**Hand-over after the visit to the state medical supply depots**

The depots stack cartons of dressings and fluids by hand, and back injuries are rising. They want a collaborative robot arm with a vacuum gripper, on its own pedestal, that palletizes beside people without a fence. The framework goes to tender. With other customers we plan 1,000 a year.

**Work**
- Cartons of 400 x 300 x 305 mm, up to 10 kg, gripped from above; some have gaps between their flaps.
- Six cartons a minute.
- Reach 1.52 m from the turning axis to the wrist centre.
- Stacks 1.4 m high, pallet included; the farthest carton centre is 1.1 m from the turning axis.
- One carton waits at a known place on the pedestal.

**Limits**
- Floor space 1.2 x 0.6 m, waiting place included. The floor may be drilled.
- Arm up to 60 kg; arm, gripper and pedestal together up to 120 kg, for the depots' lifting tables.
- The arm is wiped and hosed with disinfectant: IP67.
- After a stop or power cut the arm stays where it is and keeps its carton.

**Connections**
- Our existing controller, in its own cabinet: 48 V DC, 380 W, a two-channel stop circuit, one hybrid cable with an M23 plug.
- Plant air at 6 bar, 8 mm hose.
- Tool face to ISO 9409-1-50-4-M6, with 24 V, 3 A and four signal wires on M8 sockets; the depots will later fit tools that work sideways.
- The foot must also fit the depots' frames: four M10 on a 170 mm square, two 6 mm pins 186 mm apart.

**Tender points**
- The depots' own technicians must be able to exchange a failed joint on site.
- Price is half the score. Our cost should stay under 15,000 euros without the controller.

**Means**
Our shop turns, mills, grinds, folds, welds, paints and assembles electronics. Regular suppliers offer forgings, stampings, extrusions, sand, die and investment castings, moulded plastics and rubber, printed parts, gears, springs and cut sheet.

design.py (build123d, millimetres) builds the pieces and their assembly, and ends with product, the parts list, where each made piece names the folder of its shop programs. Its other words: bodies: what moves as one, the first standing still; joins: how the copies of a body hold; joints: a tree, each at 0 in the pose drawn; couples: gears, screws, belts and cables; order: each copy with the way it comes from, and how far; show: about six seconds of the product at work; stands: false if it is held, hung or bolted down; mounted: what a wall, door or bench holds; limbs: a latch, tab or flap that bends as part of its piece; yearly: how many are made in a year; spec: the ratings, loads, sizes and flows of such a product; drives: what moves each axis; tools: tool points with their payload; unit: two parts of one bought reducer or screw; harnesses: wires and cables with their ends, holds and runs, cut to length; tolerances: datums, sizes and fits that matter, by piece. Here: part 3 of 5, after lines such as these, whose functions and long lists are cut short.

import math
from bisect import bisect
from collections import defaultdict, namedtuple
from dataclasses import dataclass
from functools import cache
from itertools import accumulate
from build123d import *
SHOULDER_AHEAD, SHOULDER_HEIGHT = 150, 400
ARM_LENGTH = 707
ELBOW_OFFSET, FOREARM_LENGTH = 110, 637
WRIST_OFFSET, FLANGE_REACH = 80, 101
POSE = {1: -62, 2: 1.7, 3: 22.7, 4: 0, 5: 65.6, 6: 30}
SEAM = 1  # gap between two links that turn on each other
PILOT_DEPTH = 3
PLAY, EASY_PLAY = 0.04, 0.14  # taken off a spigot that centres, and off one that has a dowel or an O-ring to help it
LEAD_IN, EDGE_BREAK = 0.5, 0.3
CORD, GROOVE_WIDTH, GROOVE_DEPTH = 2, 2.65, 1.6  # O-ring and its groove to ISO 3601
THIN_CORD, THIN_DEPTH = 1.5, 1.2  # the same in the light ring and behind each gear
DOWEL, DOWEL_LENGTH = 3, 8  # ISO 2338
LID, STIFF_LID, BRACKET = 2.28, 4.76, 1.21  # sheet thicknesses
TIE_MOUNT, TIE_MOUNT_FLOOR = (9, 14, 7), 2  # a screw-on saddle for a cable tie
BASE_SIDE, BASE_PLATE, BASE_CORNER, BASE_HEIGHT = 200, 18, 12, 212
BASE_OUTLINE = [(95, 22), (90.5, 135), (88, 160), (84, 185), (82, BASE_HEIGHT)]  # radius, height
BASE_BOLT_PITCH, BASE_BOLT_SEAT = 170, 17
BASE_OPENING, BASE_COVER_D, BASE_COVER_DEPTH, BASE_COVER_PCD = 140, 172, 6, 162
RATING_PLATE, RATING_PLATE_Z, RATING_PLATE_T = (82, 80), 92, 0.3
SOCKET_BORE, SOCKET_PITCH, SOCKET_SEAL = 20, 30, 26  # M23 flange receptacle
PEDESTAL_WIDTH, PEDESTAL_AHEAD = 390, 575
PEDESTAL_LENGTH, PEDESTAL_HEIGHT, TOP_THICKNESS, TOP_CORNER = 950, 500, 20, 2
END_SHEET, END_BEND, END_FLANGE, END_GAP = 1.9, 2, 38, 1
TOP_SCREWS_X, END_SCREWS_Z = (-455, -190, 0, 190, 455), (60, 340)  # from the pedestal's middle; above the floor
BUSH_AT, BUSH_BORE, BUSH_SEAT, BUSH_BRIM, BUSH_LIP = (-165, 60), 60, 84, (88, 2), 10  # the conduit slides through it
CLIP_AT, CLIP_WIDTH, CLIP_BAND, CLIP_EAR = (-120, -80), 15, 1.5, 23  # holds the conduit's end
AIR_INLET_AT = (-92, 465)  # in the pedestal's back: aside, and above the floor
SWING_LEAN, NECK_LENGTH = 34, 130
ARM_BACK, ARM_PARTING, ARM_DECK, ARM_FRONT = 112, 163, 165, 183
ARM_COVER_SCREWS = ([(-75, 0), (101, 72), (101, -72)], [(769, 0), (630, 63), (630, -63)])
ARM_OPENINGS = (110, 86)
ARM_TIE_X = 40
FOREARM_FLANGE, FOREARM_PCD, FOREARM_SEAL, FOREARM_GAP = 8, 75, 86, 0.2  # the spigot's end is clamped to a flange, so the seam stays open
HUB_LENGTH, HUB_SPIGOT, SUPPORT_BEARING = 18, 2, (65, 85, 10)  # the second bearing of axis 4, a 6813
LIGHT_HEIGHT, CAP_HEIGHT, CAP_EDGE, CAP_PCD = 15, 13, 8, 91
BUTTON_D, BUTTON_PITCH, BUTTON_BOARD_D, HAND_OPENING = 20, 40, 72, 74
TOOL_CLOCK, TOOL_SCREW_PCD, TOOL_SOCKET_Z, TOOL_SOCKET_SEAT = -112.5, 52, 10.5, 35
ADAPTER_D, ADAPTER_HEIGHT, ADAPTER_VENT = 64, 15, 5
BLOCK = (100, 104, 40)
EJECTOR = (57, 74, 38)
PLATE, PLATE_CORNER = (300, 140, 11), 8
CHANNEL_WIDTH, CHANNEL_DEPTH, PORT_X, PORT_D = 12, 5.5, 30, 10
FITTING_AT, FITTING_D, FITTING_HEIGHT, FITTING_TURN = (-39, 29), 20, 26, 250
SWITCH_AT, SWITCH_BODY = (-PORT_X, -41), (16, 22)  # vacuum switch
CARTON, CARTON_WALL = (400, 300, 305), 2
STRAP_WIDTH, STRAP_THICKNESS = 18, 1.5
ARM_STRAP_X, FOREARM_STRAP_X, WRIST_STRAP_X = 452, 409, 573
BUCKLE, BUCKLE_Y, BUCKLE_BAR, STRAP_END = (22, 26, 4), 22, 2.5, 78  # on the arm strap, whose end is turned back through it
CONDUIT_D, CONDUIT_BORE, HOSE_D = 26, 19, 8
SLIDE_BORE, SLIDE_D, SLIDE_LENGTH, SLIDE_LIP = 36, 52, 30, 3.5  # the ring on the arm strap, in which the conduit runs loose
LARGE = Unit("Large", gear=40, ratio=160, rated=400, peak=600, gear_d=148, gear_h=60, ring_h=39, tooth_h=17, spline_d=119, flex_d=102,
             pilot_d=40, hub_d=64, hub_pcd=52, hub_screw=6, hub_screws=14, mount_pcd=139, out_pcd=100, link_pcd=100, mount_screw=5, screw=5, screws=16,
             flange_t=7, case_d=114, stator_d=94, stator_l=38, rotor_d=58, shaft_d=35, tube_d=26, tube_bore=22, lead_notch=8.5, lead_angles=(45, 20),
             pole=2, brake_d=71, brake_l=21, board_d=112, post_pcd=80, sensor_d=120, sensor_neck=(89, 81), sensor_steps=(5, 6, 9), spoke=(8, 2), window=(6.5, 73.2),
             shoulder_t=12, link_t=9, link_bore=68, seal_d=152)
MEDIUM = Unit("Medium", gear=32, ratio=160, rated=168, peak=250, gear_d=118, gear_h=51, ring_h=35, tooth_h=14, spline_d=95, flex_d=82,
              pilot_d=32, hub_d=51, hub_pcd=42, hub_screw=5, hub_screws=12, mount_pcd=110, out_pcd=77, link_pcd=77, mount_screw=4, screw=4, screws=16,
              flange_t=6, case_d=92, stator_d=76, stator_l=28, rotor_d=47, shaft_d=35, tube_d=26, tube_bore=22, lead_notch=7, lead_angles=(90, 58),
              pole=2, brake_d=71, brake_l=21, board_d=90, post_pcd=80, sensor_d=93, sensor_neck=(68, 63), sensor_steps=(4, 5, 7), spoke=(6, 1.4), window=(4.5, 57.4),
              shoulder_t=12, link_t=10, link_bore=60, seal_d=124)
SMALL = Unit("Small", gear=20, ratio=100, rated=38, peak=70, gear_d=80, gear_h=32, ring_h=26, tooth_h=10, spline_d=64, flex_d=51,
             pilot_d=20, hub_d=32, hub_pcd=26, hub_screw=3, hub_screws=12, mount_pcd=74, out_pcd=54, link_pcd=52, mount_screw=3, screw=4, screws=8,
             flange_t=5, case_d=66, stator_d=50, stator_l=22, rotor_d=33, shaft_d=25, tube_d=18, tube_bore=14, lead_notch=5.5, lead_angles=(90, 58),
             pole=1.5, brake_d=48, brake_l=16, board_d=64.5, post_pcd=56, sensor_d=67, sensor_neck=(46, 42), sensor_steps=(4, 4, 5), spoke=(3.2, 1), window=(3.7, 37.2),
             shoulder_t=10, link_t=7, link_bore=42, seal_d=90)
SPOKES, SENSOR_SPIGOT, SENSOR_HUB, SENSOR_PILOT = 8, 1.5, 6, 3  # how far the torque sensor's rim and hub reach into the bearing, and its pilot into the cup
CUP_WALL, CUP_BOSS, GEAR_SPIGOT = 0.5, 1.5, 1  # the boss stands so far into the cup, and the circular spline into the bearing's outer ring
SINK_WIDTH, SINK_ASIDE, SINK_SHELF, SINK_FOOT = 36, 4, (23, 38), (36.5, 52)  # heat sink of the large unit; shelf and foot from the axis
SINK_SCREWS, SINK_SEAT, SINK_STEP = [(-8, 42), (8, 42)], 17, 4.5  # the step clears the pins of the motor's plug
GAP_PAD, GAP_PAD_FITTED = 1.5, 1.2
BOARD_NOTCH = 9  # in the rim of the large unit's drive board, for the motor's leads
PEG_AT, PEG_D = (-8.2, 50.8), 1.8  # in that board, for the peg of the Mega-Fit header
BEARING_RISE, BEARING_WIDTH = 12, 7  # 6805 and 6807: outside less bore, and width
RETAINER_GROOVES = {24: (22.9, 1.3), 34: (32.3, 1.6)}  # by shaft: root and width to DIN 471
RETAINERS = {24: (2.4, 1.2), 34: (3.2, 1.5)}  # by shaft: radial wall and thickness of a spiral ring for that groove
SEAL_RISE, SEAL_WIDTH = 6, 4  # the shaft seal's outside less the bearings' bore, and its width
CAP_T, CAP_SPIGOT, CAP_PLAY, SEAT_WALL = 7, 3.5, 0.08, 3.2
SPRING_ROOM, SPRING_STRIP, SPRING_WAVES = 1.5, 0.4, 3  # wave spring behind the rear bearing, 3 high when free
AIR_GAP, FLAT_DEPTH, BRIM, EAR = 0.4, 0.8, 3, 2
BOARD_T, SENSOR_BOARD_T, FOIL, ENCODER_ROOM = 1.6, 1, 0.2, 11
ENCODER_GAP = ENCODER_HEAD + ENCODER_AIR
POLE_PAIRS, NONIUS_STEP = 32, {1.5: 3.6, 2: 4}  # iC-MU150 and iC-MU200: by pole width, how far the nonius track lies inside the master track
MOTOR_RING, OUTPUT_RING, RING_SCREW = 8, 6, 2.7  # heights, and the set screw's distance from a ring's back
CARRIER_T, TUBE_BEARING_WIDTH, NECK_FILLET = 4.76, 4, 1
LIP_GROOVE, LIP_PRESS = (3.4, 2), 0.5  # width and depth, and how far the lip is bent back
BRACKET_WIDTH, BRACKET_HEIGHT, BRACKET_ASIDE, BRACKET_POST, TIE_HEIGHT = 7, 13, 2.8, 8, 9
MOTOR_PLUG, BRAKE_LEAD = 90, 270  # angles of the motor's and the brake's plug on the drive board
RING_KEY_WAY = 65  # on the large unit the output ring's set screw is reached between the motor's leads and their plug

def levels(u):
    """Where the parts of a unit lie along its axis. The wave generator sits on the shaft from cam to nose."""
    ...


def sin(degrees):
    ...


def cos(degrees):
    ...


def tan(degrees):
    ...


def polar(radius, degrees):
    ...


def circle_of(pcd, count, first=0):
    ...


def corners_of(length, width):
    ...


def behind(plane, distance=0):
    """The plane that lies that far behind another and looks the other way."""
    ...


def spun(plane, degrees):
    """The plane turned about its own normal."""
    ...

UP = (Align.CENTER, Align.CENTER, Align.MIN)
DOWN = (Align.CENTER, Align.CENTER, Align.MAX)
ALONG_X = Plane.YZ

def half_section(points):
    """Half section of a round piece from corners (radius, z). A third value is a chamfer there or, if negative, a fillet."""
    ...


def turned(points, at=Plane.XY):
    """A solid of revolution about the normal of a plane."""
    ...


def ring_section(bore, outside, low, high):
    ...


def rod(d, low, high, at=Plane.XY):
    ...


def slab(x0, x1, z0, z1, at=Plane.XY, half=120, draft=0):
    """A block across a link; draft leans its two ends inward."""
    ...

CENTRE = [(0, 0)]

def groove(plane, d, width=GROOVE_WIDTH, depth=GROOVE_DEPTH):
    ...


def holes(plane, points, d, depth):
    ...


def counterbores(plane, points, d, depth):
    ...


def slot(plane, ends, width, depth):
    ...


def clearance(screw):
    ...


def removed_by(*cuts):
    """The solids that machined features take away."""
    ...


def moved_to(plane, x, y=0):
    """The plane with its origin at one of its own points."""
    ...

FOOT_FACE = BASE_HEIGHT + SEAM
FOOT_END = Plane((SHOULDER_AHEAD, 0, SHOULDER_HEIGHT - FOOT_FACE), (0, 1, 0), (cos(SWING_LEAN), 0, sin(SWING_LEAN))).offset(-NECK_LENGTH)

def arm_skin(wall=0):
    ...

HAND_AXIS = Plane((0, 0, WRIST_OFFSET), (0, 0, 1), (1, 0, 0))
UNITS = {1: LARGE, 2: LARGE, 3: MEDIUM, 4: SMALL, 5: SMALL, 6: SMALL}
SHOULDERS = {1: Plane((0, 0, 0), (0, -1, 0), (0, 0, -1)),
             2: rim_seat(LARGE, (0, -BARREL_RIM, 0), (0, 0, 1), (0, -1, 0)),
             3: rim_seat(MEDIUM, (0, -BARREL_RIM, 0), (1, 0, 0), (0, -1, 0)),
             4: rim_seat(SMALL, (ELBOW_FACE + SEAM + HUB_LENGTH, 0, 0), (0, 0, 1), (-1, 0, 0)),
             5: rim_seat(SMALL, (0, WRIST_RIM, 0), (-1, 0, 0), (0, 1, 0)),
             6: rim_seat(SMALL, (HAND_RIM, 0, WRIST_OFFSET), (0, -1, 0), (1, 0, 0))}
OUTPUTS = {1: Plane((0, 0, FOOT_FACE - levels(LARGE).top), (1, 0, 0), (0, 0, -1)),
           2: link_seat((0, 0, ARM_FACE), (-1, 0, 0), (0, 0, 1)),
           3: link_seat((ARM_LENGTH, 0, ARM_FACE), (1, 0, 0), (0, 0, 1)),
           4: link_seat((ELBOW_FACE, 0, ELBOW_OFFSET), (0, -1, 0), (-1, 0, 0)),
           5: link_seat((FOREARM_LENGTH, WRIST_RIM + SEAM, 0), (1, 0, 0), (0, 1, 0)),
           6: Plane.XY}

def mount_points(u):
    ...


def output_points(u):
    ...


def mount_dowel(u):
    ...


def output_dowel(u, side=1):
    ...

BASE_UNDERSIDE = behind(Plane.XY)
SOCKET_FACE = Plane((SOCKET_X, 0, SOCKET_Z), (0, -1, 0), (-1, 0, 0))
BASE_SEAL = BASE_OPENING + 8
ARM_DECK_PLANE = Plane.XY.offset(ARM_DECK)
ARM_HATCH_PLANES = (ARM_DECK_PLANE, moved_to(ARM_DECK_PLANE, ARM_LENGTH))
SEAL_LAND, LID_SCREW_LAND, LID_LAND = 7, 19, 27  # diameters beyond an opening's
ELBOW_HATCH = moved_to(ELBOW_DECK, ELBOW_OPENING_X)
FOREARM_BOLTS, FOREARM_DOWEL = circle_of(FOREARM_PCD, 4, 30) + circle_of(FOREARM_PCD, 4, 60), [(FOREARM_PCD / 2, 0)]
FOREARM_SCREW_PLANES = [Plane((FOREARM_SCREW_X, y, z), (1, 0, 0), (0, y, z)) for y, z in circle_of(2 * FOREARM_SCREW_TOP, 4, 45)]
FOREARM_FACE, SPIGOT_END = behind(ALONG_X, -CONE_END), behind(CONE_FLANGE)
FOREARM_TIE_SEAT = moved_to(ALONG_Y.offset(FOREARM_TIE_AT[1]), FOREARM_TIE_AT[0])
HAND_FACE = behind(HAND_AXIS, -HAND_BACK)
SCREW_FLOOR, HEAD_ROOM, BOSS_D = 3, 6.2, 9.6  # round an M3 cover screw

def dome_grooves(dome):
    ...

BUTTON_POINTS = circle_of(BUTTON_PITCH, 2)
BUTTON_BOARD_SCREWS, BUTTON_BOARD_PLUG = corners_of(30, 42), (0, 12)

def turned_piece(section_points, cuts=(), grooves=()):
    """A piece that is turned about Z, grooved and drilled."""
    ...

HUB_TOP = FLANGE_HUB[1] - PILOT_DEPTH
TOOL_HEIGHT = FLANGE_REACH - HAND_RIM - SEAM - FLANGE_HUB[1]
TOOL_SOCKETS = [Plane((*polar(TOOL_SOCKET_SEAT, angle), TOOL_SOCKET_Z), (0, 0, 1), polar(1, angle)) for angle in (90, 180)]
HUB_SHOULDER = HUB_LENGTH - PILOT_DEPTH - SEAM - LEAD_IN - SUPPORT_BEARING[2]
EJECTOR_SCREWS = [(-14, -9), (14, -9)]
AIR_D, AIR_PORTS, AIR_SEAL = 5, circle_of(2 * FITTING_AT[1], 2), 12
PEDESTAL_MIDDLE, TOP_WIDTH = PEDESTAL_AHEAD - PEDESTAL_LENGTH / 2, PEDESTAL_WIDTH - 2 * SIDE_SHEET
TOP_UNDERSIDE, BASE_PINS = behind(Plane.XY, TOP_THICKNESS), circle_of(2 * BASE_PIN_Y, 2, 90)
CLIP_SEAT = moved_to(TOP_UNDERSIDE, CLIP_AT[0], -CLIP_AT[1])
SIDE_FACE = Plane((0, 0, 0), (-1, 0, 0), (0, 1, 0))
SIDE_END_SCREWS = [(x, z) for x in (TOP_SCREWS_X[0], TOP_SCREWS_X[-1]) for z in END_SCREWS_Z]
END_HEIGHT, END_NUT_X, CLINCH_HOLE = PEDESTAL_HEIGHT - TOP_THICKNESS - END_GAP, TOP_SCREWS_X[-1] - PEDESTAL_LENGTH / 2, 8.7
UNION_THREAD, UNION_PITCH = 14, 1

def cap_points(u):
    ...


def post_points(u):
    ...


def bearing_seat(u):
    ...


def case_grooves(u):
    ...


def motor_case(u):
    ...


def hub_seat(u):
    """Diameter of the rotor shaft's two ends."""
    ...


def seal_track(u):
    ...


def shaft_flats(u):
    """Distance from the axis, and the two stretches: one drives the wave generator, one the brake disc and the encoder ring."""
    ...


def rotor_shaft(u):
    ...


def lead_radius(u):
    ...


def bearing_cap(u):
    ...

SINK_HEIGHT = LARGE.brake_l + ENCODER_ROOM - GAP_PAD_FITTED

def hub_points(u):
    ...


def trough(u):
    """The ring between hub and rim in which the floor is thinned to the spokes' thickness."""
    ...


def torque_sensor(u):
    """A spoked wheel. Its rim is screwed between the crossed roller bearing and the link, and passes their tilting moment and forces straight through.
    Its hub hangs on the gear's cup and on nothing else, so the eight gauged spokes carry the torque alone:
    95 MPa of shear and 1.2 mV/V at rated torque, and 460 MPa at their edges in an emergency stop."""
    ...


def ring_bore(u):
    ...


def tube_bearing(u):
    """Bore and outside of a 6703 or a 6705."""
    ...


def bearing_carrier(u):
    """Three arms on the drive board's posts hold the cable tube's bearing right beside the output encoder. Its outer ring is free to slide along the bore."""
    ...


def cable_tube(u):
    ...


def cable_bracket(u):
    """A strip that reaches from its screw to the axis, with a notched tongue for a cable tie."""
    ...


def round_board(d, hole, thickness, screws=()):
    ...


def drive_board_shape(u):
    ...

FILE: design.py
def sensor_board_shape(u):
    return u.sensor_neck[1] - 2, u.tube_d + 1, SENSOR_BOARD_T


BUTTON_BOARD_SHAPE = BUTTON_BOARD_D, 0, BOARD_T, BUTTON_BOARD_SCREWS


def make_large_motor_case():
    return motor_case(LARGE)


def make_medium_motor_case():
    return motor_case(MEDIUM)


def make_small_motor_case():
    return motor_case(SMALL)


def make_large_rotor_shaft():
    return rotor_shaft(LARGE)


def make_medium_rotor_shaft():
    return rotor_shaft(MEDIUM)


def make_small_rotor_shaft():
    return rotor_shaft(SMALL)


def make_large_bearing_cap():
    return bearing_cap(LARGE)


def make_medium_bearing_cap():
    return bearing_cap(MEDIUM)


def make_small_bearing_cap():
    return bearing_cap(SMALL)


def make_large_torque_sensor():
    return torque_sensor(LARGE)


def make_medium_torque_sensor():
    return torque_sensor(MEDIUM)


def make_small_torque_sensor():
    return torque_sensor(SMALL)


def make_large_cable_tube():
    return cable_tube(LARGE)


def make_medium_cable_tube():
    return cable_tube(MEDIUM)


def make_small_cable_tube():
    return cable_tube(SMALL)


def make_arm_bearing_carrier():
    return bearing_carrier(MEDIUM)


def make_wrist_bearing_carrier():
    return bearing_carrier(SMALL)


def make_long_cable_bracket():
    return cable_bracket(MEDIUM)


def make_short_cable_bracket():
    return cable_bracket(SMALL)


def make_arm_drive_board():
    notch = [polar(r, LARGE.lead_angles[0]) for r in (lead_radius(LARGE), LARGE.board_d / 2)]
    with BuildPart() as part:
        add(round_board(*drive_board_shape(LARGE)))
        add(removed_by(slot(Plane.XY.offset(BOARD_T), notch, BOARD_NOTCH, BOARD_T)), mode=Mode.SUBTRACT)
        with Locations(PEG_AT):
            Hole(PEG_D / 2)
    return part.part


def make_elbow_drive_board():
    return round_board(*drive_board_shape(MEDIUM))


def make_wrist_drive_board():
    return round_board(*drive_board_shape(SMALL))


def make_arm_sensor_board():
    return round_board(*sensor_board_shape(MEDIUM))


def make_wrist_sensor_board():
    return round_board(*sensor_board_shape(SMALL))


def make_button_board():
    return round_board(*BUTTON_BOARD_SHAPE)


# ================================================================ bought pieces
def plain_ring(hole, outside, low, high, edge=0.3):
    return turned_piece([(*p, edge) for p in ring_section(hole, outside, low, high)])


def flatted_hub(u, section_points, low, high):
    """A ring whose bore has the flat of the rotor shaft."""
    with BuildPart() as part:
        revolve(Plane.XZ * half_section(section_points), Axis.Z)
        add(slab(-hub_seat(u) / 2 - 0.3, -shaft_flats(u)[0] - EASY_PLAY / 2, low + 0.5, high - 0.5, half=5.5))
    return part.part


def gear_holes(u):
    top = Plane.XY.offset(u.flange_t + u.ring_h)
    return [holes(top, mount_points(u), clearance(u.mount_screw), u.ring_h + 1), holes(top, circle_of(u.mount_pcd, 2), clearance(3), u.ring_h + 1)]


def gear_seals(u):
    """Middle and bore of the O-rings that shut the grease in: under the circular spline, and round the torque sensor's hub."""
    return [(u.flange_t + THIN_DEPTH / 2, u.flex_d + 8), (levels(u).gear - SENSOR_HUB + 2, u.hub_d)]


def output_thread(u):
    return u.screw + 3


def cup_floor(u):
    """The face inside the cup on which its screws bear."""
    return levels(u).gear - output_thread(u) - 1 - CUP_WALL - CUP_BOSS


def make_flexspline(u):
    z, r, boss, hole, floor = levels(u), u.flex_d / 2 - 0.1, u.hub_d / 2, u.pilot_d / 2, cup_floor(u)
    face, inside = z.gear - SENSOR_HUB, floor + CUP_BOSS
    return turned_piece([(r - CUP_WALL, z.front + 1), (r, z.front + 1), (r, inside + CUP_WALL), (boss, inside + CUP_WALL), (boss, face), (hole, face, 0.3), (hole, floor),
                         (boss, floor), (boss, inside), (r - CUP_WALL, inside)], [holes(Plane.XY.offset(face), hub_points(u), clearance(u.hub_screw), face - floor)])


def roller_levels(u):
    return levels(u).front + u.tooth_h, u.flange_t + u.ring_h


def roller_race(u, gap):
    r, middle = u.spline_d / 2 + gap, sum(roller_levels(u)) / 2
    return [(r, middle - 3), (r - 3, middle), (r, middle + 3)]


def make_roller_outer_ring(u):
    r, (low, top) = u.spline_d / 2 + 0.1, roller_levels(u)
    return turned_piece([(r, low), *roller_race(u, 0.1), (r, top), (u.gear_d / 2, top), (u.gear_d / 2, low)], gear_holes(u))


def make_roller_inner_ring(u):
    """It ends in a flange that centres the torque sensor's rim and stands clear of its spokes and hub."""
    r, hole, low, top = u.spline_d / 2, u.flex_d / 2 + 1, roller_levels(u)[0] + GEAR_SPIGOT + 1, levels(u).gear
    recess, floor, lip, under, width = u.sensor_neck[0] / 2, top - SENSOR_SPIGOT - 0.5, u.hub_d / 2 + 0.2, top - output_thread(u), 1.4 * THIN_CORD
    root, seal = u.hub_d / 2 + THIN_DEPTH, gear_seals(u)[1][0] - width / 2
    return turned_piece([(r, low), *roller_race(u, 0), (r, top, LEAD_IN), (recess, top, 0.3), (recess, floor), (lip, floor), (lip, seal + width), (root, seal + width), (root, seal),
                         (lip, seal), (lip, under), (hole, under), (hole, low)], [counterbores(Plane.XY.offset(top), circle_of(u.out_pcd, u.screws), u.screw, output_thread(u))])


def make_circular_spline(u):
    r, outside, spigot, top = u.flex_d / 2, u.gear_d / 2, u.spline_d / 2 + 0.1, roller_levels(u)[0]
    seal = groove(behind(Plane.XY, -u.flange_t), gear_seals(u)[0][1] + THIN_CORD, 1.4 * THIN_CORD, THIN_DEPTH)
    return turned_piece([(r, u.flange_t, 0.3), (outside, u.flange_t), (outside, top), (spigot, top), (spigot, top + GEAR_SPIGOT), (r, top + GEAR_SPIGOT)], [seal, *gear_holes(u)])


def make_wave_generator(u):
    """Its hub holds the seal that runs on the cable tube."""
    z, hole, hub, pocket, r = levels(u), hub_seat(u) / 2, u.shaft_d / 2 + 3.5, (u.shaft_d - 1) / 2, u.flex_d / 2 - CUP_WALL - 0.2
    floor, top = z.nose + 1, z.nose + 1 + SEAL_WIDTH
    return flatted_hub(u, [(hole, z.cam, 0.2), (r, z.cam, LEAD_IN), (r, z.nose, LEAD_IN), (hub, z.nose), (hub, top), (pocket, top, 0.3), (pocket, floor), (hole, floor)], z.cam, z.nose)


def make_stator(u):
    z = levels(u)
    return plain_ring(u.rotor_d + 2 * AIR_GAP, u.stator_d - PLAY, z.stator - u.stator_l, z.stator, LEAD_IN)


def make_rotor(u):
    z = levels(u)
    return plain_ring(u.shaft_d + 2, u.rotor_d, z.stator - u.stator_l + 4, z.stator - 4)


def make_ball_ring(hole, outside, width, outer):
    """The row of balls is drawn as a ridge of the outer ring in the inner ring's race."""
    split, ball = round(hole + 0.32 * (outside - hole), 1) / 2 + 0.05 * outer, (outside - hole) / 20
    seat_r = outside / 2 if outer else hole / 2
    return turned_piece([(seat_r, 0, 0.2), (split, 0), (split, width / 2 - ball), (split - ball, width / 2), (split, width / 2 + ball), (split, width), (seat_r, width, 0.2)])


BALL_BEARINGS = {"6703": (*tube_bearing(SMALL), TUBE_BEARING_WIDTH), "6705": (*tube_bearing(MEDIUM), TUBE_BEARING_WIDTH), "6813": SUPPORT_BEARING,
                 "6805": (SMALL.shaft_d, SMALL.shaft_d + BEARING_RISE, BEARING_WIDTH), "6807": (MEDIUM.shaft_d, MEDIUM.shaft_d + BEARING_RISE, BEARING_WIDTH)}


def make_wave_spring(u):
    """As fitted, with its crests drawn a little into the cap and the bearing's outer ring."""
    r, middle = bearing_seat(u) - 0.3, (SPRING_ROOM - SPRING_STRIP) / 2

    def crest_line(radius):
        return Edge.make_spline([Vector(*polar(radius, a), middle + (middle + 0.1) * cos(SPRING_WAVES * a)) for a in range(0, 360, 15)], periodic=True, parameters=list(range(25)))

    with BuildPart() as part:
        add(Solid.extrude(Face.make_surface_from_curves(crest_line(r), crest_line(r - 2.7)), (0, 0, SPRING_STRIP)))
    return part.part


def make_retaining_ring(u):
    """Its two turns of flat wire are drawn as one closed ring."""
    root, (wall, thickness) = RETAINER_GROOVES[seal_track(u)][0], RETAINERS[seal_track(u)]
    return turned_piece(ring_section(root, root + 2 * wall, 0, thickness))


def seal_sizes(u):
    """Bore and outside of the seal on the rotor shaft, and of the one on the cable tube."""
    return (seal_track(u), u.shaft_d + SEAL_RISE), (u.tube_d, u.shaft_d - 1)


def make_shaft_seal(hole, d):
    r, outside = hole / 2, d / 2
    return turned_piece([(r + 0.6, 0), (outside, 0, 0.3), (outside, SEAL_WIDTH), (outside - 1, SEAL_WIDTH), (outside - 1, 1.2), (r + 1.4, 1.2), (r + 1, 3.5), (r - 0.25, 3.5), (r - 0.25, 2.8)])


def make_brake_body(u):
    """Pressure plate, springs and coil in one body, with three ears and a boss for the leads. Z points to the drive board."""
    hole, r = u.shaft_d / 2 + 2.5, u.brake_d / 2
    with BuildPart() as part:
        revolve(Plane.XZ * half_section([(hole, 0), (r, 0), (r, u.brake_l, LEAD_IN), (hole, u.brake_l), (hole, 5), (r - 3, 5), (r - 3, 2), (hole, 2)]), Axis.Z)
        with BuildSketch():
            with PolarLocations(u.post_pcd / 2 - 2.5, 3):
                SlotCenterToCenter(5, 7)
            Circle(r - 1, mode=Mode.SUBTRACT)
            with Locations(post_points(u)):
                Circle(clearance(3) / 2, mode=Mode.SUBTRACT)
        extrude(amount=EAR)
        with PolarLocations(u.post_pcd / 2 - 1.5, 1, BRAKE_LEAD):
            Box(8, 6, EAR + 1, align=UP)
    return part.part


def make_brake_disc(u):
    hole, hub, r = hub_seat(u) / 2, u.shaft_d / 2 + 2, u.brake_d / 2 - 4
    return flatted_hub(u, [(hole, -1, 0.2), (hub, -1), (hub, -2.1), (r, -2.1), (r, -4.9), (hub, -4.9), (hub, -10), (hole, -10)], -10, -1)


def encoder_tracks(u):
    """Radii of a ring's nonius track and master track; the read head lies midway."""
    master = POLE_PAIRS * u.pole / math.pi
    return master - NONIUS_STEP[u.pole], master


def ring_radius(u):
    return round(encoder_tracks(u)[1] + 1.8)


def ring_screw_plane(u, height):
    return Plane((-ring_radius(u), 0, height - RING_SCREW), (0, 1, 0), (-1, 0, 0))


def encoder_ring(u, height, inside):
    """A hub with a set screw, and the two magnetic tracks in its face at z = 0."""
    r = ring_radius(u)
    return turned_piece([(r, 0), (r, height, 0.3), *inside], [counterbores(ring_screw_plane(u, height), CENTRE, 3, r - u.tube_bore / 2)])


def make_motor_encoder_ring(u):
    hole, lip = hub_seat(u) / 2, u.tube_d / 2 + 0.7
    return encoder_ring(u, MOTOR_RING, [(hole, MOTOR_RING, 0.3), (hole, 1.6), (lip, 1.6), (lip, 0)])


def make_output_encoder_ring(u):
    return encoder_ring(u, OUTPUT_RING, [(ring_bore(u) / 2, OUTPUT_RING), (ring_bore(u) / 2, 0, 0.3)])


def make_gauge_bridge(u):
    """A ring of foil with a pair of shear gauges for each spoke; alternate spokes make up the two bridges. Its tail is folded over onto the sensor board."""
    r, board, top = trough(u).d / 2 - 0.3, sensor_board_shape(SMALL if u is SMALL else MEDIUM)[0] / 2, trough(u).depth + SENSOR_BOARD_T
    with BuildPart() as part:
        revolve(Plane.XZ * half_section([(r - FOIL, 0), (r, 0), (r, top + FOIL), (board - 3.5, top + FOIL), (board - 3.5, top), (r - FOIL, top)]), Axis.Z)
        add(slab(0, r + 1, -1, top + 1, half=4.5), mode=Mode.INTERSECT)
        revolve(Plane.XZ * half_section(ring_section(u.hub_d + 1, 2 * r, 0, FOIL)), Axis.Z)
    return part.part


def make_gap_pad():
    with BuildPart() as part:
        Box(SINK_WIDTH, SINK_SHELF[1] - SINK_SHELF[0], GAP_PAD, align=UP)
    return part.part


def make_lip_seal(u):
    r, (width, depth) = u.seal_d / 2, LIP_GROOVE
    inside, outside = r - width / 2 - 0.2, r + width / 2 + 0.2  # squeezed between the groove's walls
    return turned_piece([(inside, depth), (outside, depth), (outside, 0.3), (r - 0.2, 0.3), (outside, -0.7), (outside, -SEAM - LIP_PRESS), (r + 0.6, -SEAM - LIP_PRESS), (inside, 0)])


def make_o_ring(hole, cord):
    with BuildPart() as part:
        Torus((hole + cord) / 2, cord / 2)
    return part.part

def make_screw(standard, d, length):
    """ISO 4762 cap screw, ISO 7380 button head screw or ISO 4026 set screw."""
    head, height, key = {"ISO4762": {3: (5.5, 3, 2.5), 4: (7, 4, 3), 5: (8.5, 5, 4), 6: (10, 6, 5), 10: (16, 10, 8)},
                         "ISO7380": {3: (5.7, 1.65, 2), 4: (7.6, 2.2, 2.5), 6: (10.5, 3.3, 4)}, "ISO4026": {3: (3, 0, 1.5), 4: (4, 0, 2), 6: (6, 0, 3)}}[standard][d]
    crown = {"ISO4762": [(head / 2, 0), (head / 2, height, d / 10)], "ISO7380": [(head / 2, 0), (head / 2, 0.3), (head * 0.4, height * 0.7), (head / 4, height)], "ISO4026": []}[standard]
    with BuildPart() as part:
        revolve(Plane.XZ * half_section([(0, -length), (d / 2, -length, min(0.12 * d, 0.6)), (d / 2, 0), *crown, (0, height)]), Axis.Z)
        with BuildSketch(Plane.XY.offset(height)):
            RegularPolygon(key / 2, 6, major_radius=False)
        extrude(amount=-(0.55 * height or key), mode=Mode.SUBTRACT)
    return part.part


def make_sunk_screw(d, length):
    """ISO 10642."""
    with BuildPart() as part:
        revolve(Plane.XZ * half_section([(0, -length), (d / 2, -length, d / 10), (d / 2, -0.62 * d), (1.12 * d, 0), (0, 0)]), Axis.Z)
        with BuildSketch():
            RegularPolygon(1.25, 6, major_radius=False)
        extrude(amount=-1.8, mode=Mode.SUBTRACT)
    return part.part


def make_tapping_screw():
    with BuildPart() as part:
        revolve(Plane.XZ * half_section([(0, -9.5), (1.45, -7.5), (1.45, 0), (2.8, 0), (2.8, 2.2, -1), (0, 2.2)]), Axis.Z)
        with Locations((0, 0, 2.2)), PolarLocations(0, 2, angular_range=180):
            Box(3, 0.7, 1.3, align=DOWN, mode=Mode.SUBTRACT)
    return part.part


def make_pin(d, length):
    return turned_piece([(0, 0), (d / 2, 0, d / 10), (d / 2, length, d / 10), (0, length)])


SPACERS = {30: 8, 25: 8, BRACKET_POST: 6}  # length: length of the stud


def make_spacer(length):
    with BuildPart() as part:
        with BuildSketch():
            RegularPolygon(2.5, 6, major_radius=False, rotation=30)
        extrude(amount=length)
        Cylinder(1.5, SPACERS[length], align=DOWN)
        with Locations((0, 0, length)):
            Cylinder(1.5, 6, align=DOWN, mode=Mode.SUBTRACT)
    return part.part


def make_tie_mount():
    """The bundle lies on top, along X; the tie passes the tunnel over the screw's head."""
    with BuildPart() as part:
        with BuildSketch():
            RectangleRounded(*TIE_MOUNT[:2], 1.5)
        extrude(amount=TIE_MOUNT[2])
        with Locations((0, 0, TIE_MOUNT[2] - 2.2)):
            Box(5, TIE_MOUNT[1], 1.8, mode=Mode.SUBTRACT)
        with Locations((0, 0, TIE_MOUNT[2])):
            CounterBoreHole(clearance(3) / 2, HEAD_ROOM / 2, TIE_MOUNT[2] - TIE_MOUNT_FLOOR)
    return part.part


def make_base_socket():
    """Angled M23 flange receptacle; its mouth looks along X."""
    with BuildPart() as part:
        with BuildSketch():
            RectangleRounded(37, 37, 3.5)
            with Locations(corners_of(SOCKET_PITCH, SOCKET_PITCH)):
                Circle(1.6, mode=Mode.SUBTRACT)
        extrude(amount=3)
        revolve(Plane.XZ * half_section([(0, -4), (SOCKET_BORE / 2 - 0.1, -4, LEAD_IN), (SOCKET_BORE / 2 - 0.1, 1), (12.5, 1), (12.5, 39, -8), (0, 39)]), Axis.Z)
        add(turned([(0, 0), (12, 0), (12, 22), (13, 22), (13, 27), (11.5, 27), (11.5, 41, LEAD_IN), (10, 41), (10, 29), (0, 29)], moved_to(ALONG_X, 0, 22)))
    return part.part


TOOL_SOCKET_LENGTH = 15


def make_tool_socket(pins):
    """M8 panel socket with an M10 x 0.75 body."""
    return turned_piece([(0, -TOOL_SOCKET_LENGTH), (4, -TOOL_SOCKET_LENGTH, LEAD_IN), (4, -8), (5, -8, LEAD_IN), (5, 0), (6, 0), (6, 2.5, LEAD_IN), (4, 2.5), (4, -4), (2.7, -4), (2.7, 2), (0, 2)], [counterbores(Plane.XY.offset(2), circle_of(3.2, pins), 1, 5)])


def make_ejector():
    """Multistage ejector: air and vacuum ports toward the block, exhaust at the far end. Its nozzles aren't drawn."""
    length, width, height = EJECTOR
    with BuildPart() as part:
        with BuildSketch():
            RectangleRounded(width, height, 3)
        extrude(amount=length)
        fillet(part.edges().group_by(Axis.Z)[-1], 2.5)
        far = Plane.XY.offset(length)
        add(removed_by(counterbores(far, EJECTOR_SCREWS, 9, 15), holes(far, EJECTOR_SCREWS, clearance(4), length), slot(far, [(-22, 9), (22, 9)], 3, 30),
                       counterbores(behind(Plane.XY), AIR_PORTS, AIR_D, 12), counterbores(behind(Plane.XY), CENTRE, PORT_D - 1, 20)), mode=Mode.SUBTRACT)
        add([rod(3, -FITTING_AT[1], FITTING_AT[1], moved_to(ALONG_X, 0, 9)), rod(18, 18, 45, moved_to(Plane.XY, 0, 3))], mode=Mode.SUBTRACT)
    return part.part


FITTING_MOUTH = Plane((0, 0, 9 - FITTING_HEIGHT), (0, 0, 1), polar(1, FITTING_TURN)).offset(FITTING_D / 2 + 10)


def hexagon(flats, height, at=Plane.XY):
    with BuildSketch() as outline:
        RegularPolygon(flats / 2, 6, major_radius=False)
    return at * Solid.extrude(outline.face(), (0, 0, height))


def make_hose_fitting():
    """Push-in elbow that swivels on its G1/8 stem."""
    with BuildPart() as part:
        revolve(Plane.XZ * half_section([(0, -FITTING_HEIGHT), (FITTING_D / 2, -FITTING_HEIGHT, -4), (FITTING_D / 2, -5, 1), (9.73 / 2, -5), (9.73 / 2, 7, LEAD_IN), (0, 7)]), Axis.Z)
        add(hexagon(17, -5))
        add(turned([(0, -16), (7, -16), (7, -2.5, LEAD_IN), (5, -2.5), (5, -1.2), (6.5, -1.2), (6.5, 0), (0, 0)], FITTING_MOUTH))
        add([rod(AIR_D + 1, 5 - FITTING_HEIGHT, 7), rod(AIR_D, -FITTING_D / 2 - 10, 0, FITTING_MOUTH)], mode=Mode.SUBTRACT)
    return part.part


def make_vacuum_switch():
    """Diaphragm switch with an M5 stem."""
    d, height = SWITCH_BODY
    return turned_piece([(0, -height), (d / 2, -height, -2), (d / 2, 0), (2.5, 0), (2.5, 6, LEAD_IN), (1, 6), (1, -3), (0, -3)])


def make_rating_plate():
    """A blank foil on the back of the base."""
    (r0, z0), (r1, z1) = BASE_OUTLINE[:2]
    with BuildPart() as part:
        revolve(Plane.XZ * half_section([(r0 + 0.03, z0), (r0 + RATING_PLATE_T, z0), (r1 + RATING_PLATE_T, z1), (r1 + 0.03, z1)]), Axis.Z)
        with BuildSketch(moved_to(ALONG_X, 0, RATING_PLATE_Z)):
            RectangleRounded(*RATING_PLATE, 3)
        extrude(amount=-BASE_SIDE, mode=Mode.INTERSECT)
    return part.part


UNION_LENGTH = 22


def make_air_inlet():
    """Bulkhead union, push-in at both ends."""
    r = UNION_THREAD / 2
    with BuildPart() as part:
        revolve(Plane.XZ * half_section([(0, -UNION_LENGTH), (r - 1, -UNION_LENGTH, LEAD_IN), (r - 1, -16), (r, -16, LEAD_IN), (r, 14, LEAD_IN), (0, 14)]), Axis.Z)
        add(hexagon(19, 5))
        add([rod(AIR_D, -UNION_LENGTH, 0), rod(HOSE_D, 0, 14)], mode=Mode.SUBTRACT)
    return part.part


def make_lock_nut(d, flats, height):
    with BuildPart() as part:
        add(hexagon(flats, height))
        Hole(d / 2)
    return part.part


def make_clinch_nut():
    return turned_piece([(3, -0.9), (CLINCH_HOLE / 2, -0.9), (CLINCH_HOLE / 2, 0), (5.5, 0), (5.5, 4), (3, 4)])


CLIP_EYE = moved_to(ALONG_X, 0, CONDUIT_D / 2 + CLIP_BAND)


def make_conduit_clip():
    """A P-clip; its two ears lie on each other and are drawn as one."""
    with BuildPart() as part:
        add(rod(CONDUIT_D + 2 * CLIP_BAND, -CLIP_WIDTH / 2, CLIP_WIDTH / 2, CLIP_EYE))
        Box(CLIP_WIDTH, CLIP_EAR + CLIP_WIDTH / 2, 2 * CLIP_BAND, align=(Align.CENTER, Align.MAX, Align.MIN))
        add(rod(CONDUIT_D, -CLIP_WIDTH, CLIP_WIDTH, CLIP_EYE), mode=Mode.SUBTRACT)
        with Locations((0, -CLIP_EAR)):
            Hole(clearance(6) / 2)
    return part.part


def make_carton():
    with BuildPart() as part:
        Box(*CARTON, align=UP)
        fillet(part.edges(), 3)
        with Locations((0, 0, CARTON[2] / 2)):
            Box(*(side - 2 * CARTON_WALL for side in CARTON), mode=Mode.SUBTRACT)
        with Locations((0, 0, CARTON[2])):
            Box(CARTON[0] - 20, 1, 3 * CARTON_WALL, mode=Mode.SUBTRACT)  # between the bottom flaps
    return part.part


def band(skin, x0, x1):
    """A strap's turn round a link, between two places along it."""
    loops = []
    for x in (x0, x1):
        wire = (skin & Face.make_rect(600, 600, ALONG_X.offset(x))).face().outer_wire()
        middle, fine = wire.bounding_box().center(), wire.positions([k / 720 for k in range(720)])
        if (fine[0] - middle).cross(fine[20] - middle).X < 0:
            fine.reverse()
        first = min(range(720), key=lambda k: (fine[k] - middle).get_angle(Vector(0, 1, 0)))
        loops.append([(fine[k % 720], (fine[(k + 2) % 720] - fine[(k - 2) % 720]).cross(Vector(1, 0, 0)).normalized()) for k in range(first, first + 721, 12)])
    inner, outer = (Solid.make_loft([Wire([Edge.make_spline([p + n * lift for p, n in half], parameters=list(range(31))) for half in (loop[:31], loop[30:])]) for loop in loops], ruled=True)
                    for lift in (0.05, STRAP_THICKNESS))
    return (outer - inner).solid()


ARM_LOOP = Plane((ARM_STRAP_X, 50.6, 91.6), (sin(6), cos(6), 0), (cos(6), -sin(6), -tan(3)))  # this and the two eyes lie on the arm's left
FOREARM_LOOP = Plane((FOREARM_STRAP_X - 3, 108.4, -20), (-sin(12), cos(12), 0), (cos(12), sin(12), tan(6)))
WRIST_LOOP = Plane((WRIST_STRAP_X, 111, -15), (0, 1, 0), (cos(25), 0, sin(25)))


def make_strap(skin, x, loop=None, d=0, tail=0):
    """A hook-and-loop strap, with a sewn eye that grips the hose."""
    with BuildPart() as part:
        add(band(skin, x - STRAP_WIDTH / 2 - tail, x + STRAP_WIDTH / 2))
        if tail:
            add(slab(x - 60, x - STRAP_WIDTH / 2, -80, -8), mode=Mode.SUBTRACT)
        if loop:
            add(turned(ring_section(d, d + 2 * STRAP_THICKNESS, 1 - STRAP_WIDTH / 2, STRAP_WIDTH / 2 - 1), spun(loop, 60)))
    return part.part


def make_arm_strap():
    front = Plane((ARM_STRAP_X, BUCKLE_Y, ARM_FRONT + STRAP_THICKNESS / 2))
    with BuildPart() as part:
        add(make_strap(arm_skin(), ARM_STRAP_X))
        with BuildSketch(front):
            RectangleRounded(*BUCKLE[:2], BUCKLE_BAR)
            with GridLocations(0, (BUCKLE[1] - BUCKLE_BAR) / 2, 1, 2):
                Rectangle(BUCKLE[0] - 2 * BUCKLE_BAR, BUCKLE[1] / 2 - 1.5 * BUCKLE_BAR, mode=Mode.SUBTRACT)
        extrude(amount=BUCKLE[2])
        with BuildSketch(front):
            RectangleRounded(STRAP_WIDTH - 2, STRAP_END, BUCKLE_BAR, align=(Align.CENTER, Align.MAX))
        extrude(amount=1.5 * STRAP_THICKNESS)
    return part.part


def make_slide_ring():
    """Guides the conduit and lets it slide. The slot by which it is threaded on the arm strap isn't drawn."""
    return turned([(*corner, -SLIDE_LIP) for corner in ring_section(SLIDE_BORE, SLIDE_D, -SLIDE_LENGTH / 2, SLIDE_LENGTH / 2)])


# ================================================================ the pose
AT_MOUNT = Pos(0, 0, PEDESTAL_HEIGHT)
AT_BASE = AT_MOUNT * Rot(0, 0, -POSE[1])
AT_FOOT = AT_MOUNT * Pos(0, 0, FOOT_FACE)
AT_HEAD = AT_MOUNT * Pos(SHOULDER_AHEAD, 0, SHOULDER_HEIGHT) * Rot(0, -SWING_LEAN, 0)
AT_SHOULDER = AT_MOUNT * Pos(SHOULDER_AHEAD, 0, SHOULDER_HEIGHT) * Rot(0, POSE[2], 0)
AT_ARM = AT_SHOULDER * Plane((0, 0, 0), (0, 0, 1), (0, -1, 0)).location
AT_ELBOW = AT_SHOULDER * Pos(0, 0, ARM_LENGTH) * Rot(0, POSE[3], 0)
AT_FOREARM = AT_ELBOW * Pos(0, 0, ELBOW_OFFSET) * Rot(POSE[4], 0, 0)
AT_WRIST = AT_FOREARM * Pos(FOREARM_LENGTH, 0, 0) * Rot(0, POSE[5], 0)
AT_TOOL = AT_WRIST * spun(HAND_AXIS.offset(FLANGE_REACH), POSE[6]).location
AT_FLANGE = AT_TOOL * Pos(0, 0, -TOOL_HEIGHT - HUB_TOP) * Rot(0, 0, -TOOL_CLOCK)


def on(frame, plane=Plane.XY):
    """A piece's plane in the product's frame."""
    return Plane(frame * plane.location)


def point(plane, x=0, y=0, z=0):
    return [round(v, 3) for v in plane.from_local_coords((x, y, z))]


def way(vector):
    return [round(v, 6) for v in vector]


Joint = namedtuple("Joint", "housing housing_body shoulder link link_body output")
JOINTS = {1: Joint("Swing foot-1", "swing", on(AT_FOOT, SHOULDERS[1]), "Base-1", "base", on(AT_BASE, OUTPUTS[1])),
          2: Joint("Swing head-1", "swing", on(AT_HEAD, SHOULDERS[2]), "Lower arm-1", "lower arm", on(AT_ARM, OUTPUTS[2])),
          3: Joint("Elbow housing-1", "elbow", on(AT_ELBOW, SHOULDERS[3]), "Lower arm-1", "lower arm", on(AT_ARM, OUTPUTS[3])),
          4: Joint("Axis 4 housing-1", "forearm", on(AT_FOREARM, SHOULDERS[4]), "Elbow housing-1", "elbow", on(AT_ELBOW, OUTPUTS[4])),
          5: Joint("Wrist housing-1", "wrist", on(AT_WRIST, SHOULDERS[5]), "Forearm-1", "forearm", on(AT_FOREARM, OUTPUTS[5])),
          6: Joint("Wrist housing-1", "wrist", on(AT_WRIST, SHOULDERS[6]), "Axis 6 flange-1", "flange", on(AT_FLANGE, OUTPUTS[6]))}
CHAIN = ["base", "swing", "lower arm", "elbow", "forearm", "wrist", "flange"]
AXIS_SENSE = {1: -1, 2: -1, 3: -1, 4: -1, 5: 1, 6: 1}  # against the unit's Z

# ================================================================ copies, joins and the order of assembly
PLACES, BODIES, JOINS = defaultdict(list), {name: [] for name in CHAIN}, []


def place(piece, body_name, plane):
    """Notes one more copy of a piece, and gives its name."""
    PLACES[piece].append(plane.location)
    name = f"{piece}-{len(PLACES[piece])}"
    BODIES.setdefault(body_name, []).append(name)
    return name


def put(copies, plane=None, travel=30):
    """A step of the order; the copies come in against the plane's normal."""
    copies = [copies] if isinstance(copies, str) else list(copies)
    return {"put": copies, "from": way(plane.z_dir), "travel": travel} if plane else {"put": copies}


def fit(piece, body_name, plane, points=CENTRE, travel=30):
    return put([place(piece, body_name, moved_to(plane, *p)) for p in points], plane, travel)


def by_way_of(step, *moves):
    """The step for copies that come in round a corner; the moves lead on outward from its first one."""
    return {"put": step["put"], "path": [way(Vector(step["from"]) * step["travel"]), *map(way, moves)]}


def joined(copy, other, how):
    JOINS.append([copy, other, how])
    return copy


def group(name, *steps):
    return {"group": name, "steps": list(steps)}


def dowel(into, body_name, plane, points):
    return put(joined(place("Dowel 3x8", body_name, moved_to(plane.offset(-DOWEL_LENGTH / 2), *points[0])), into, "press"), plane)


def face_ring(d, body_name, plane):
    """An O-ring in the groove of a flat face."""
    return put(place(f"O-ring {d - CORD:g}x2", body_name, plane.offset(-GROOVE_DEPTH / 2)), plane)


def spigot_ring(grooves, body_name, plane):
    """An O-ring that is stretched into the groove of a spigot."""
    root, low, width = grooves[0]
    return {"put": [place(f"O-ring {math.floor(root):g}x2", body_name, plane.offset(low + width / 2))], "in_place": "opened"}  # stretched, not cut open


def board_plane(axis):
    return behind(JOINTS[axis].shoulder, -levels(UNITS[axis]).board)


def sensor_plane(axis):
    return JOINTS[axis].output.offset(-HUB_LENGTH * (axis == 4))


def sensor_board_plane(axis):
    return sensor_plane(axis).offset(-sum(UNITS[axis].sensor_steps[1:]))


def rear_bracket_plane(axis):
    return board_plane(axis).offset(BOARD_T + BRACKET_POST + CARRIER_T)


def front_bracket_plane(axis):
    plane = JOINTS[axis].output.offset(UNITS[axis].link_t)
    return behind(plane, -BRACKET) if axis == 6 else plane


PARTS = defaultdict(dict)  # by axis: the copies that drives and wires name


def ball_bearing(number, plane, outer_body, inner_body, shaft):
    """The two rings of a bearing that is pressed onto its shaft."""
    return [place(f"Bearing {number} outer ring", outer_body, plane), joined(place(f"Bearing {number} inner ring", inner_body, plane), shaft, "press")]


def ring_screw(u, body_name, ring, height, seat_r):
    """The set screw of an encoder ring, with its tip that far from the axis."""
    return fit("Set screw M3x5", body_name, on(ring.location, ring_screw_plane(u, height)).offset(seat_r + 5 - ring_radius(u)), travel=40)


def sink_steps(body_name, plane):
    """The sink's foot goes on with heat paste, which isn't drawn."""
    sink, shelf = place("Heat sink", body_name, plane), moved_to(plane.offset(SINK_HEIGHT), 0, sum(SINK_SHELF) / 2)
    return [put(sink, plane, 60), fit("Screw M4x25", body_name, plane.offset(SINK_SEAT), SINK_SCREWS, 60), put(joined(place("Gap pad", body_name, shelf), sink, "glue"), plane)]


def joint_unit(axis):
    """The steps that build one joint unit on the bench.
    The front bearing locates the rotor: its outer ring is bonded against a shoulder, and its inner ring lies between a shoulder and a retaining ring.
    The rear one slides in the cap, where a wave spring preloads both.
    The wave generator is pressed on alone, with its flat in sight, the ram on its face and the shaft's bare rear end on the anvil.
    The rest of the gear is built up with the torque sensor, and is eased over the cam by hand while the rotor is turned."""
    u, j, z, parts = UNITS[axis], JOINTS[axis], levels(UNITS[axis]), PARTS[axis]
    front, rear, fixed, turning, spinning = j.shoulder, behind(j.shoulder, -z.cap_end), j.housing_body, j.link_body, f"rotor {axis}"
    top, board, carrier_top = sensor_plane(axis), board_plane(axis), rear_bracket_plane(axis)
    out, carrier, rear_bearing = top.offset(-z.top), carrier_top.offset(-CARRIER_T), front.offset(z.case_end + CAP_SPIGOT - BEARING_WIDTH)
    motor_ring, output_ring = front.offset(z.board + ENCODER_GAP), spun(board.offset(BOARD_T + ENCODER_GAP), (RING_KEY_WAY if u is LARGE else MOTOR_PLUG) + 180)
    family, ball, thin, bracket = ("Wrist", "6805", "6703", "Short") if u is SMALL else ("Arm", "6807", "6705", "Long")
    kind, posts = "Elbow" if u is MEDIUM else family, post_points(u)
    case, shaft, cap = place(f"{u.name} motor case", fixed, front), place(f"{u.name} rotor shaft", spinning, front), place(f"{u.name} bearing cap", fixed, front)
    sensor = place(f"{u.name} torque sensor", turning, top)
    tube = joined(place(f"{u.name} cable tube", turning, out), sensor, "press")
    bearings = [ball_bearing(ball, plane, fixed, spinning, shaft) for plane in (front.offset(z.bearing - BEARING_WIDTH), rear_bearing)]
    joined(bearings[0][0], case, "glue")
    standing, output = (fixed, front), (turning, out)
    parts.update(stator=joined(place(f"{u.name} stator", fixed, front), case, "glue"), rotor=joined(place(f"{u.name} rotor", spinning, front), shaft, "glue"),
                 flexspline=place(f"{u.name} flexspline", *output), spline=place(f"{u.name} circular spline", *standing),
                 wave=joined(place(f"{u.name} wave generator", spinning, front), shaft, "press"), brake=place(f"{kind} brake body", fixed, rear),
                 board=place(f"{kind} drive board", fixed, board), carrier=place(f"{family} bearing carrier", fixed, carrier),
                 sensor_board=joined(place(f"{family} sensor board", turning, sensor_board_plane(axis)), sensor, "glue"),
                 posts=[place(f"Spacer M3x{u.brake_l + ENCODER_ROOM - EAR}", fixed, moved_to(rear.offset(EAR), *p)) for p in posts],
                 rear_bracket=place(f"{bracket} cable bracket", fixed, carrier_top), front_bracket=place(f"{bracket} cable bracket", turning, front_bracket_plane(axis)))
    housed = [parts["spline"], place(f"{u.name} roller outer ring", *standing), place(f"{u.name} roller inner ring", *output)]
    gear_rings = [place(f"O-ring {hole}x{THIN_CORD}", body_name, front.offset(level)) for body_name, (level, hole) in zip((fixed, turning), gear_seals(u))]
    gauges = joined(joined(place(f"{u.name} gauge bridge", turning, sensor_board_plane(axis).offset(-trough(u).depth)), sensor, "glue"), parts["sensor_board"], "solder")
    return [group(f"shaft {axis}", put(shaft), put(parts["rotor"], rear, 80), put(bearings[0], front, 50),
                  {"put": [place(f"{family} retaining ring", spinning, front.offset(z.bearing))], "in_place": "opened"}),
            group(f"cap {axis}", put(cap), fit(f"{family} wave spring", fixed, rear_bearing.offset(-SPRING_ROOM))),
            group(f"sensor {axis}", put(sensor), put(tube, rear), put(gauges, front), put(parts["sensor_board"], front), dowel(sensor, turning, top, output_dowel(u))),
            group(f"gear {axis}", put(housed), {"put": gear_rings[1:], "in_place": "opened"}, put(f"@sensor {axis}", front, 200),  # the O-ring is tucked into its groove
                  fit(f"Screw M{u.screw}x{2 * u.screw + 2}", turning, out.offset(z.gear + u.sensor_steps[0]), circle_of(u.out_pcd, u.screws), 40),
                  put(parts["flexspline"], rear, 200), fit(f"Screw M{u.hub_screw}x{max(2 * u.hub_screw, 8)}", turning, behind(out, -cup_floor(u)), hub_points(u), 200)),
            group(f"unit {axis}", put(case), put(f"@shaft {axis}", rear, 120), put(parts["stator"], rear, 100), put(bearings[1], rear, 50), put(f"@cap {axis}", rear, 50),
                  fit("Screw M3x12", fixed, rear, cap_points(u)), put(joined(place(f"{family} shaft seal", fixed, front.offset(z.front - SEAL_WIDTH)), case, "press"), front),
                  put([parts["wave"], place(f"{u.name} tube seal", spinning, front.offset(z.nose + 1))], front), put(gear_rings[0], front), put(f"@gear {axis}", front, 200),
                  fit(f"Screw M3x{u.ring_h + u.flange_t - 1}", fixed, front.offset(u.flange_t + u.ring_h), circle_of(u.mount_pcd, 2), 70),
                  put([parts["brake"], place(f"{kind} brake disc", spinning, front.offset(z.cap_end))], rear, 40),
                  put(parts["posts"], rear),
                  put(place(f"{family} motor encoder ring", spinning, motor_ring), rear), ring_screw(u, spinning, motor_ring, MOTOR_RING, shaft_flats(u)[0]),
                  *(sink_steps(fixed, moved_to(rear, SINK_ASIDE)) if u is LARGE else []),
                  put(parts["board"], rear), fit(f"Spacer M3x{BRACKET_POST}", fixed, board.offset(BOARD_T), posts),
                  fit(f"{family} output encoder ring", turning, output_ring), ring_screw(u, turning, output_ring, OUTPUT_RING, (ring_bore(u) - PLAY) / 2),
                  put(ball_bearing(thin, carrier, fixed, turning, tube), rear), put(parts["carrier"], rear), fit("Screw M3x10", fixed, carrier_top, posts[1:]),
                  put(parts["rear_bracket"], rear), fit("Screw M3x10", fixed, carrier_top.offset(BRACKET), posts[:1]),
                  *([spigot_ring(case_grooves(u), fixed, front)] if case_grooves(u) else []))]


def into_housing(axis):
    u, j = UNITS[axis], JOINTS[axis]
    return [dowel(j.housing, j.housing_body, j.shoulder, mount_dowel(u)), put(f"@unit {axis}", j.shoulder, 220),
            fit(f"Screw M{u.mount_screw}x{u.flange_t + u.ring_h + 9}", j.housing_body, j.shoulder.offset(u.flange_t + u.ring_h), mount_points(u), 100)]


def lip_seal(axis):
    j = JOINTS[axis]
    holder, body_name, plane = (j.housing, j.housing_body, behind(j.shoulder)) if axis == 1 else (j.link, j.link_body, j.output.offset(-PILOT_DEPTH))
    return put(joined(place(f"{UNITS[axis].name} lip seal", body_name, plane), holder, "press"), behind(plane))


def onto_sensor(axis):
    u, j = UNITS[axis], JOINTS[axis]
    back, screw, post = j.output.offset(u.link_t), f"Screw M{u.screw}x{(12 if u is SMALL else 16) + HUB_LENGTH * (axis == 4)}", post_points(u)[:1]
    steps = [fit(screw, j.link_body, back, output_points(u), 70 if axis == 4 else 150)]
    if axis == 4:  # in through the elbow's hatch
        mouth = on(AT_ELBOW, ELBOW_HATCH)
        steps = [by_way_of(steps[0], mouth.z_dir * 80),
                 by_way_of(put(PARTS[axis]["front_bracket"], back, 10), back.x_dir * -17, mouth.offset(-22).origin - back.offset(12.5).origin, mouth.z_dir * 110),
                 fit("Screw M3x6", j.link_body, back.offset(BRACKET), post, 150)]
    elif axis != 6:  # the flange brings its bracket with it
        steps += [by_way_of(put(PARTS[axis]["front_bracket"], back, 13), back.x_dir * -10, back.z_dir * 130), fit("Screw M3x6", j.link_body, back.offset(BRACKET), post, 150)]
    PARTS[axis]["last_screw"] = steps[-1]["put"][0]
    return steps


def mount_steps(body_name):
    plane = TIE_SEATS[body_name]
    return [fit("Tie mount", body_name, plane, travel=70), fit("Button screw M3x8", body_name, plane.offset(TIE_MOUNT_FLOOR), travel=70)]


def dome_steps(piece, dome, body_name, plane):
    return [group(piece, put(place(piece, body_name, plane)), spigot_ring(dome_grooves(dome), body_name, plane)), put(f"@{piece}", plane),
            fit("Screw M3x8", body_name, plane.offset(SCREW_FLOOR), circle_of(dome.pcd, 4, 45))]


def shell_steps(piece, body_name, plane, screws):
    return [fit(piece, body_name, plane), fit("Screw M3x8", body_name, plane.offset(SCREW_FLOOR), screws)]


def arm_cover_steps(end, name):
    hatch, d = on(AT_ARM, ARM_HATCH_PLANES[end]), ARM_OPENINGS[end]
    return [face_ring(d + SEAL_LAND, "lower arm", hatch), fit(f"{name} inner cover", "lower arm", hatch),
            fit("Button screw M3x8", "lower arm", hatch.offset(LID), circle_of(d + LID_SCREW_LAND, 4, 45)),
            *shell_steps(f"{name} arm cover", "lower arm", on(AT_ARM, ARM_DECK_PLANE), ARM_COVER_SCREWS[end])]


def end_steps(piece, plane):
    """An end of the pedestal, with two nuts pressed into each flange."""
    panel = place(piece, "base", plane)
    seats = [on(plane.location, Plane((END_NUT_X, side * (TOP_WIDTH / 2 - END_SHEET), z), (1, 0, 0), (0, -side, 0))) for side in (1, -1) for z in END_SCREWS_Z]
    return [put(panel), *(put(joined(place("Clinch nut", "base", nut_seat), panel, "press"), nut_seat) for nut_seat in seats)]


BASE_LID, SOCKET, NECK = on(AT_BASE, BASE_UNDERSIDE.offset(-BASE_COVER_DEPTH)), on(AT_BASE, SOCKET_FACE), on(AT_FOOT, FOOT_END)
TIE_SEATS = {"lower arm": moved_to(JOINTS[2].output.offset(LARGE.link_t), -ARM_TIE_X), "forearm": on(AT_FOREARM, FOREARM_TIE_SEAT)}
HUB, FOREARM_JOINT = sensor_plane(4), on(AT_FOREARM, SPIGOT_END)
ELBOW_LID, HAND, TOOL = on(AT_ELBOW, ELBOW_HATCH), on(AT_WRIST, HAND_FACE), on(AT_TOOL)
CAP, BOLT_SEAT = HAND.offset(LIGHT_HEIGHT), on(AT_BASE).offset(BASE_BOLT_SEAT)
GRIPPER = TOOL.offset(ADAPTER_HEIGHT)
SUCTION = GRIPPER.offset(BLOCK[2])
SHEET = SUCTION.offset(PLATE[2])
FITTING, TOP, CLIP = moved_to(GRIPPER, *FITTING_AT), on(AT_BASE), on(AT_BASE, CLIP_SEAT)
FLOORS = [spun(moved_to(TOP.offset(-PEDESTAL_HEIGHT), PEDESTAL_MIDDLE), turn) for turn in (0, 180)]
SIDES, (FRONT, BACK) = [moved_to(floor, 0, PEDESTAL_WIDTH / 2) for floor in FLOORS], (moved_to(floor, PEDESTAL_LENGTH / 2) for floor in FLOORS)
AIR_INLET = on(BACK.location, moved_to(ALONG_X, -AIR_INLET_AT[0], AIR_INLET_AT[1]))
WASHER = (10.5, 23, 2.5)

# Screws in metal go in with medium threadlocker, and stems and plugs in air ways with thread sealant; neither is listed as a join
ORDER = [
    *(step for axis in JOINTS for step in joint_unit(axis)),
    group("swing foot", put(place("Swing foot", "swing", on(AT_FOOT))), lip_seal(1), *into_housing(1)),
    group("lower arm", put(place("Lower arm", "lower arm", on(AT_ARM))), lip_seal(2), lip_seal(3), *mount_steps("lower arm")),
    group("elbow", put(place("Elbow housing", "elbow", on(AT_ELBOW))), *into_housing(3), lip_seal(4)),
    group("axis 4 hub", put(place("Axis 4 hub", "elbow", HUB)), put(ball_bearing("6813", HUB.offset(HUB_SHOULDER), "forearm", "elbow", "Axis 4 hub-1"), HUB),
          dowel("Axis 4 hub-1", "elbow", JOINTS[4].output, output_dowel(SMALL))),
    group("forearm", put(place("Forearm", "forearm", on(AT_FOREARM))), lip_seal(5), *mount_steps("forearm"),
          face_ring(FOREARM_SEAL, "forearm", FOREARM_JOINT), dowel("Forearm-1", "forearm", FOREARM_JOINT, FOREARM_DOWEL),
          put(place("Axis 4 housing", "forearm", on(AT_FOREARM)), FOREARM_JOINT), fit("Screw M4x16", "forearm", FOREARM_JOINT.offset(FOREARM_FLANGE), FOREARM_BOLTS, 170),
          *(fit("Sunk screw M4x12", "forearm", on(AT_FOREARM, plane)) for plane in FOREARM_SCREW_PLANES), *into_housing(4), put("@axis 4 hub", HUB)),

    group("wrist", put(place("Wrist housing", "wrist", on(AT_WRIST))), *into_housing(5), *into_housing(6)),
    group("flange", put(place("Axis 6 flange", "flange", on(AT_FLANGE))), lip_seal(6), put(PARTS[6]["front_bracket"], front_bracket_plane(6)),
          fit("Screw M3x6", "flange", front_bracket_plane(6).offset(BRACKET), post_points(SMALL)[:1]),
          fit("Power socket", "flange", on(AT_FLANGE, TOOL_SOCKETS[0])), fit("Signal socket", "flange", on(AT_FLANGE, TOOL_SOCKETS[1]))),
    group("buttons", put(place("Button cap", "wrist", CAP)),
          put([place(piece, "wrist", moved_to(CAP.offset(BOARD_T), *p)) for piece, p in zip(("Domed button", "Dished button"), BUTTON_POINTS)], behind(CAP)),
          put(place("Button board", "wrist", CAP), behind(CAP)), fit("Tapping screw", "wrist", behind(CAP), BUTTON_BOARD_SCREWS)),

    # base and swing
    group("base", put(place("Base", "base", on(AT_BASE))), put(joined(place("Rating plate", "base", on(AT_BASE)), "Base-1", "glue"), SOCKET),
          put("@swing foot", BOLT_SEAT, 110), *onto_sensor(1),
          face_ring(SOCKET_SEAL, "base", SOCKET), fit("Base socket", "base", SOCKET), fit("Screw M3x8", "base", SOCKET.offset(3), corners_of(SOCKET_PITCH, SOCKET_PITCH), 60),
          face_ring(BASE_SEAL, "base", BASE_LID), fit("Base cover", "base", BASE_LID), fit("Button screw M4x8", "base", BASE_LID.offset(LID), circle_of(BASE_COVER_PCD, 6, 30))),
    group("pedestal top", put(place("Pedestal top", "base", TOP)), put(joined(place("Conduit bush", "base", moved_to(TOP, *BUSH_AT)), "Pedestal top-1", "snap"), TOP),
          put([joined(place("Dowel 6x24", "base", moved_to(TOP.offset(-14), *p)), "Pedestal top-1", "press") for p in BASE_PINS], TOP),
          fit("Conduit clip", "base", CLIP), fit("Button screw M6x12", "base", CLIP.offset(2 * CLIP_BAND), [(0, -CLIP_EAR)])),
    group("pedestal front", *end_steps("Pedestal front", FRONT)),
    group("pedestal back", *end_steps("Pedestal back", BACK), fit("Air inlet", "base", AIR_INLET), fit("Inlet nut", "base", behind(AIR_INLET, END_SHEET))),
    put([place("Pedestal side", "base", side) for side in SIDES]), put("@pedestal front", on(FRONT.location, ALONG_X), 60), put("@pedestal back", AIR_INLET, 60),
    *(fit("Button screw M6x12", "base", on(side.location, SIDE_FACE), SIDE_END_SCREWS) for side in SIDES), put("@pedestal top", TOP, 80),
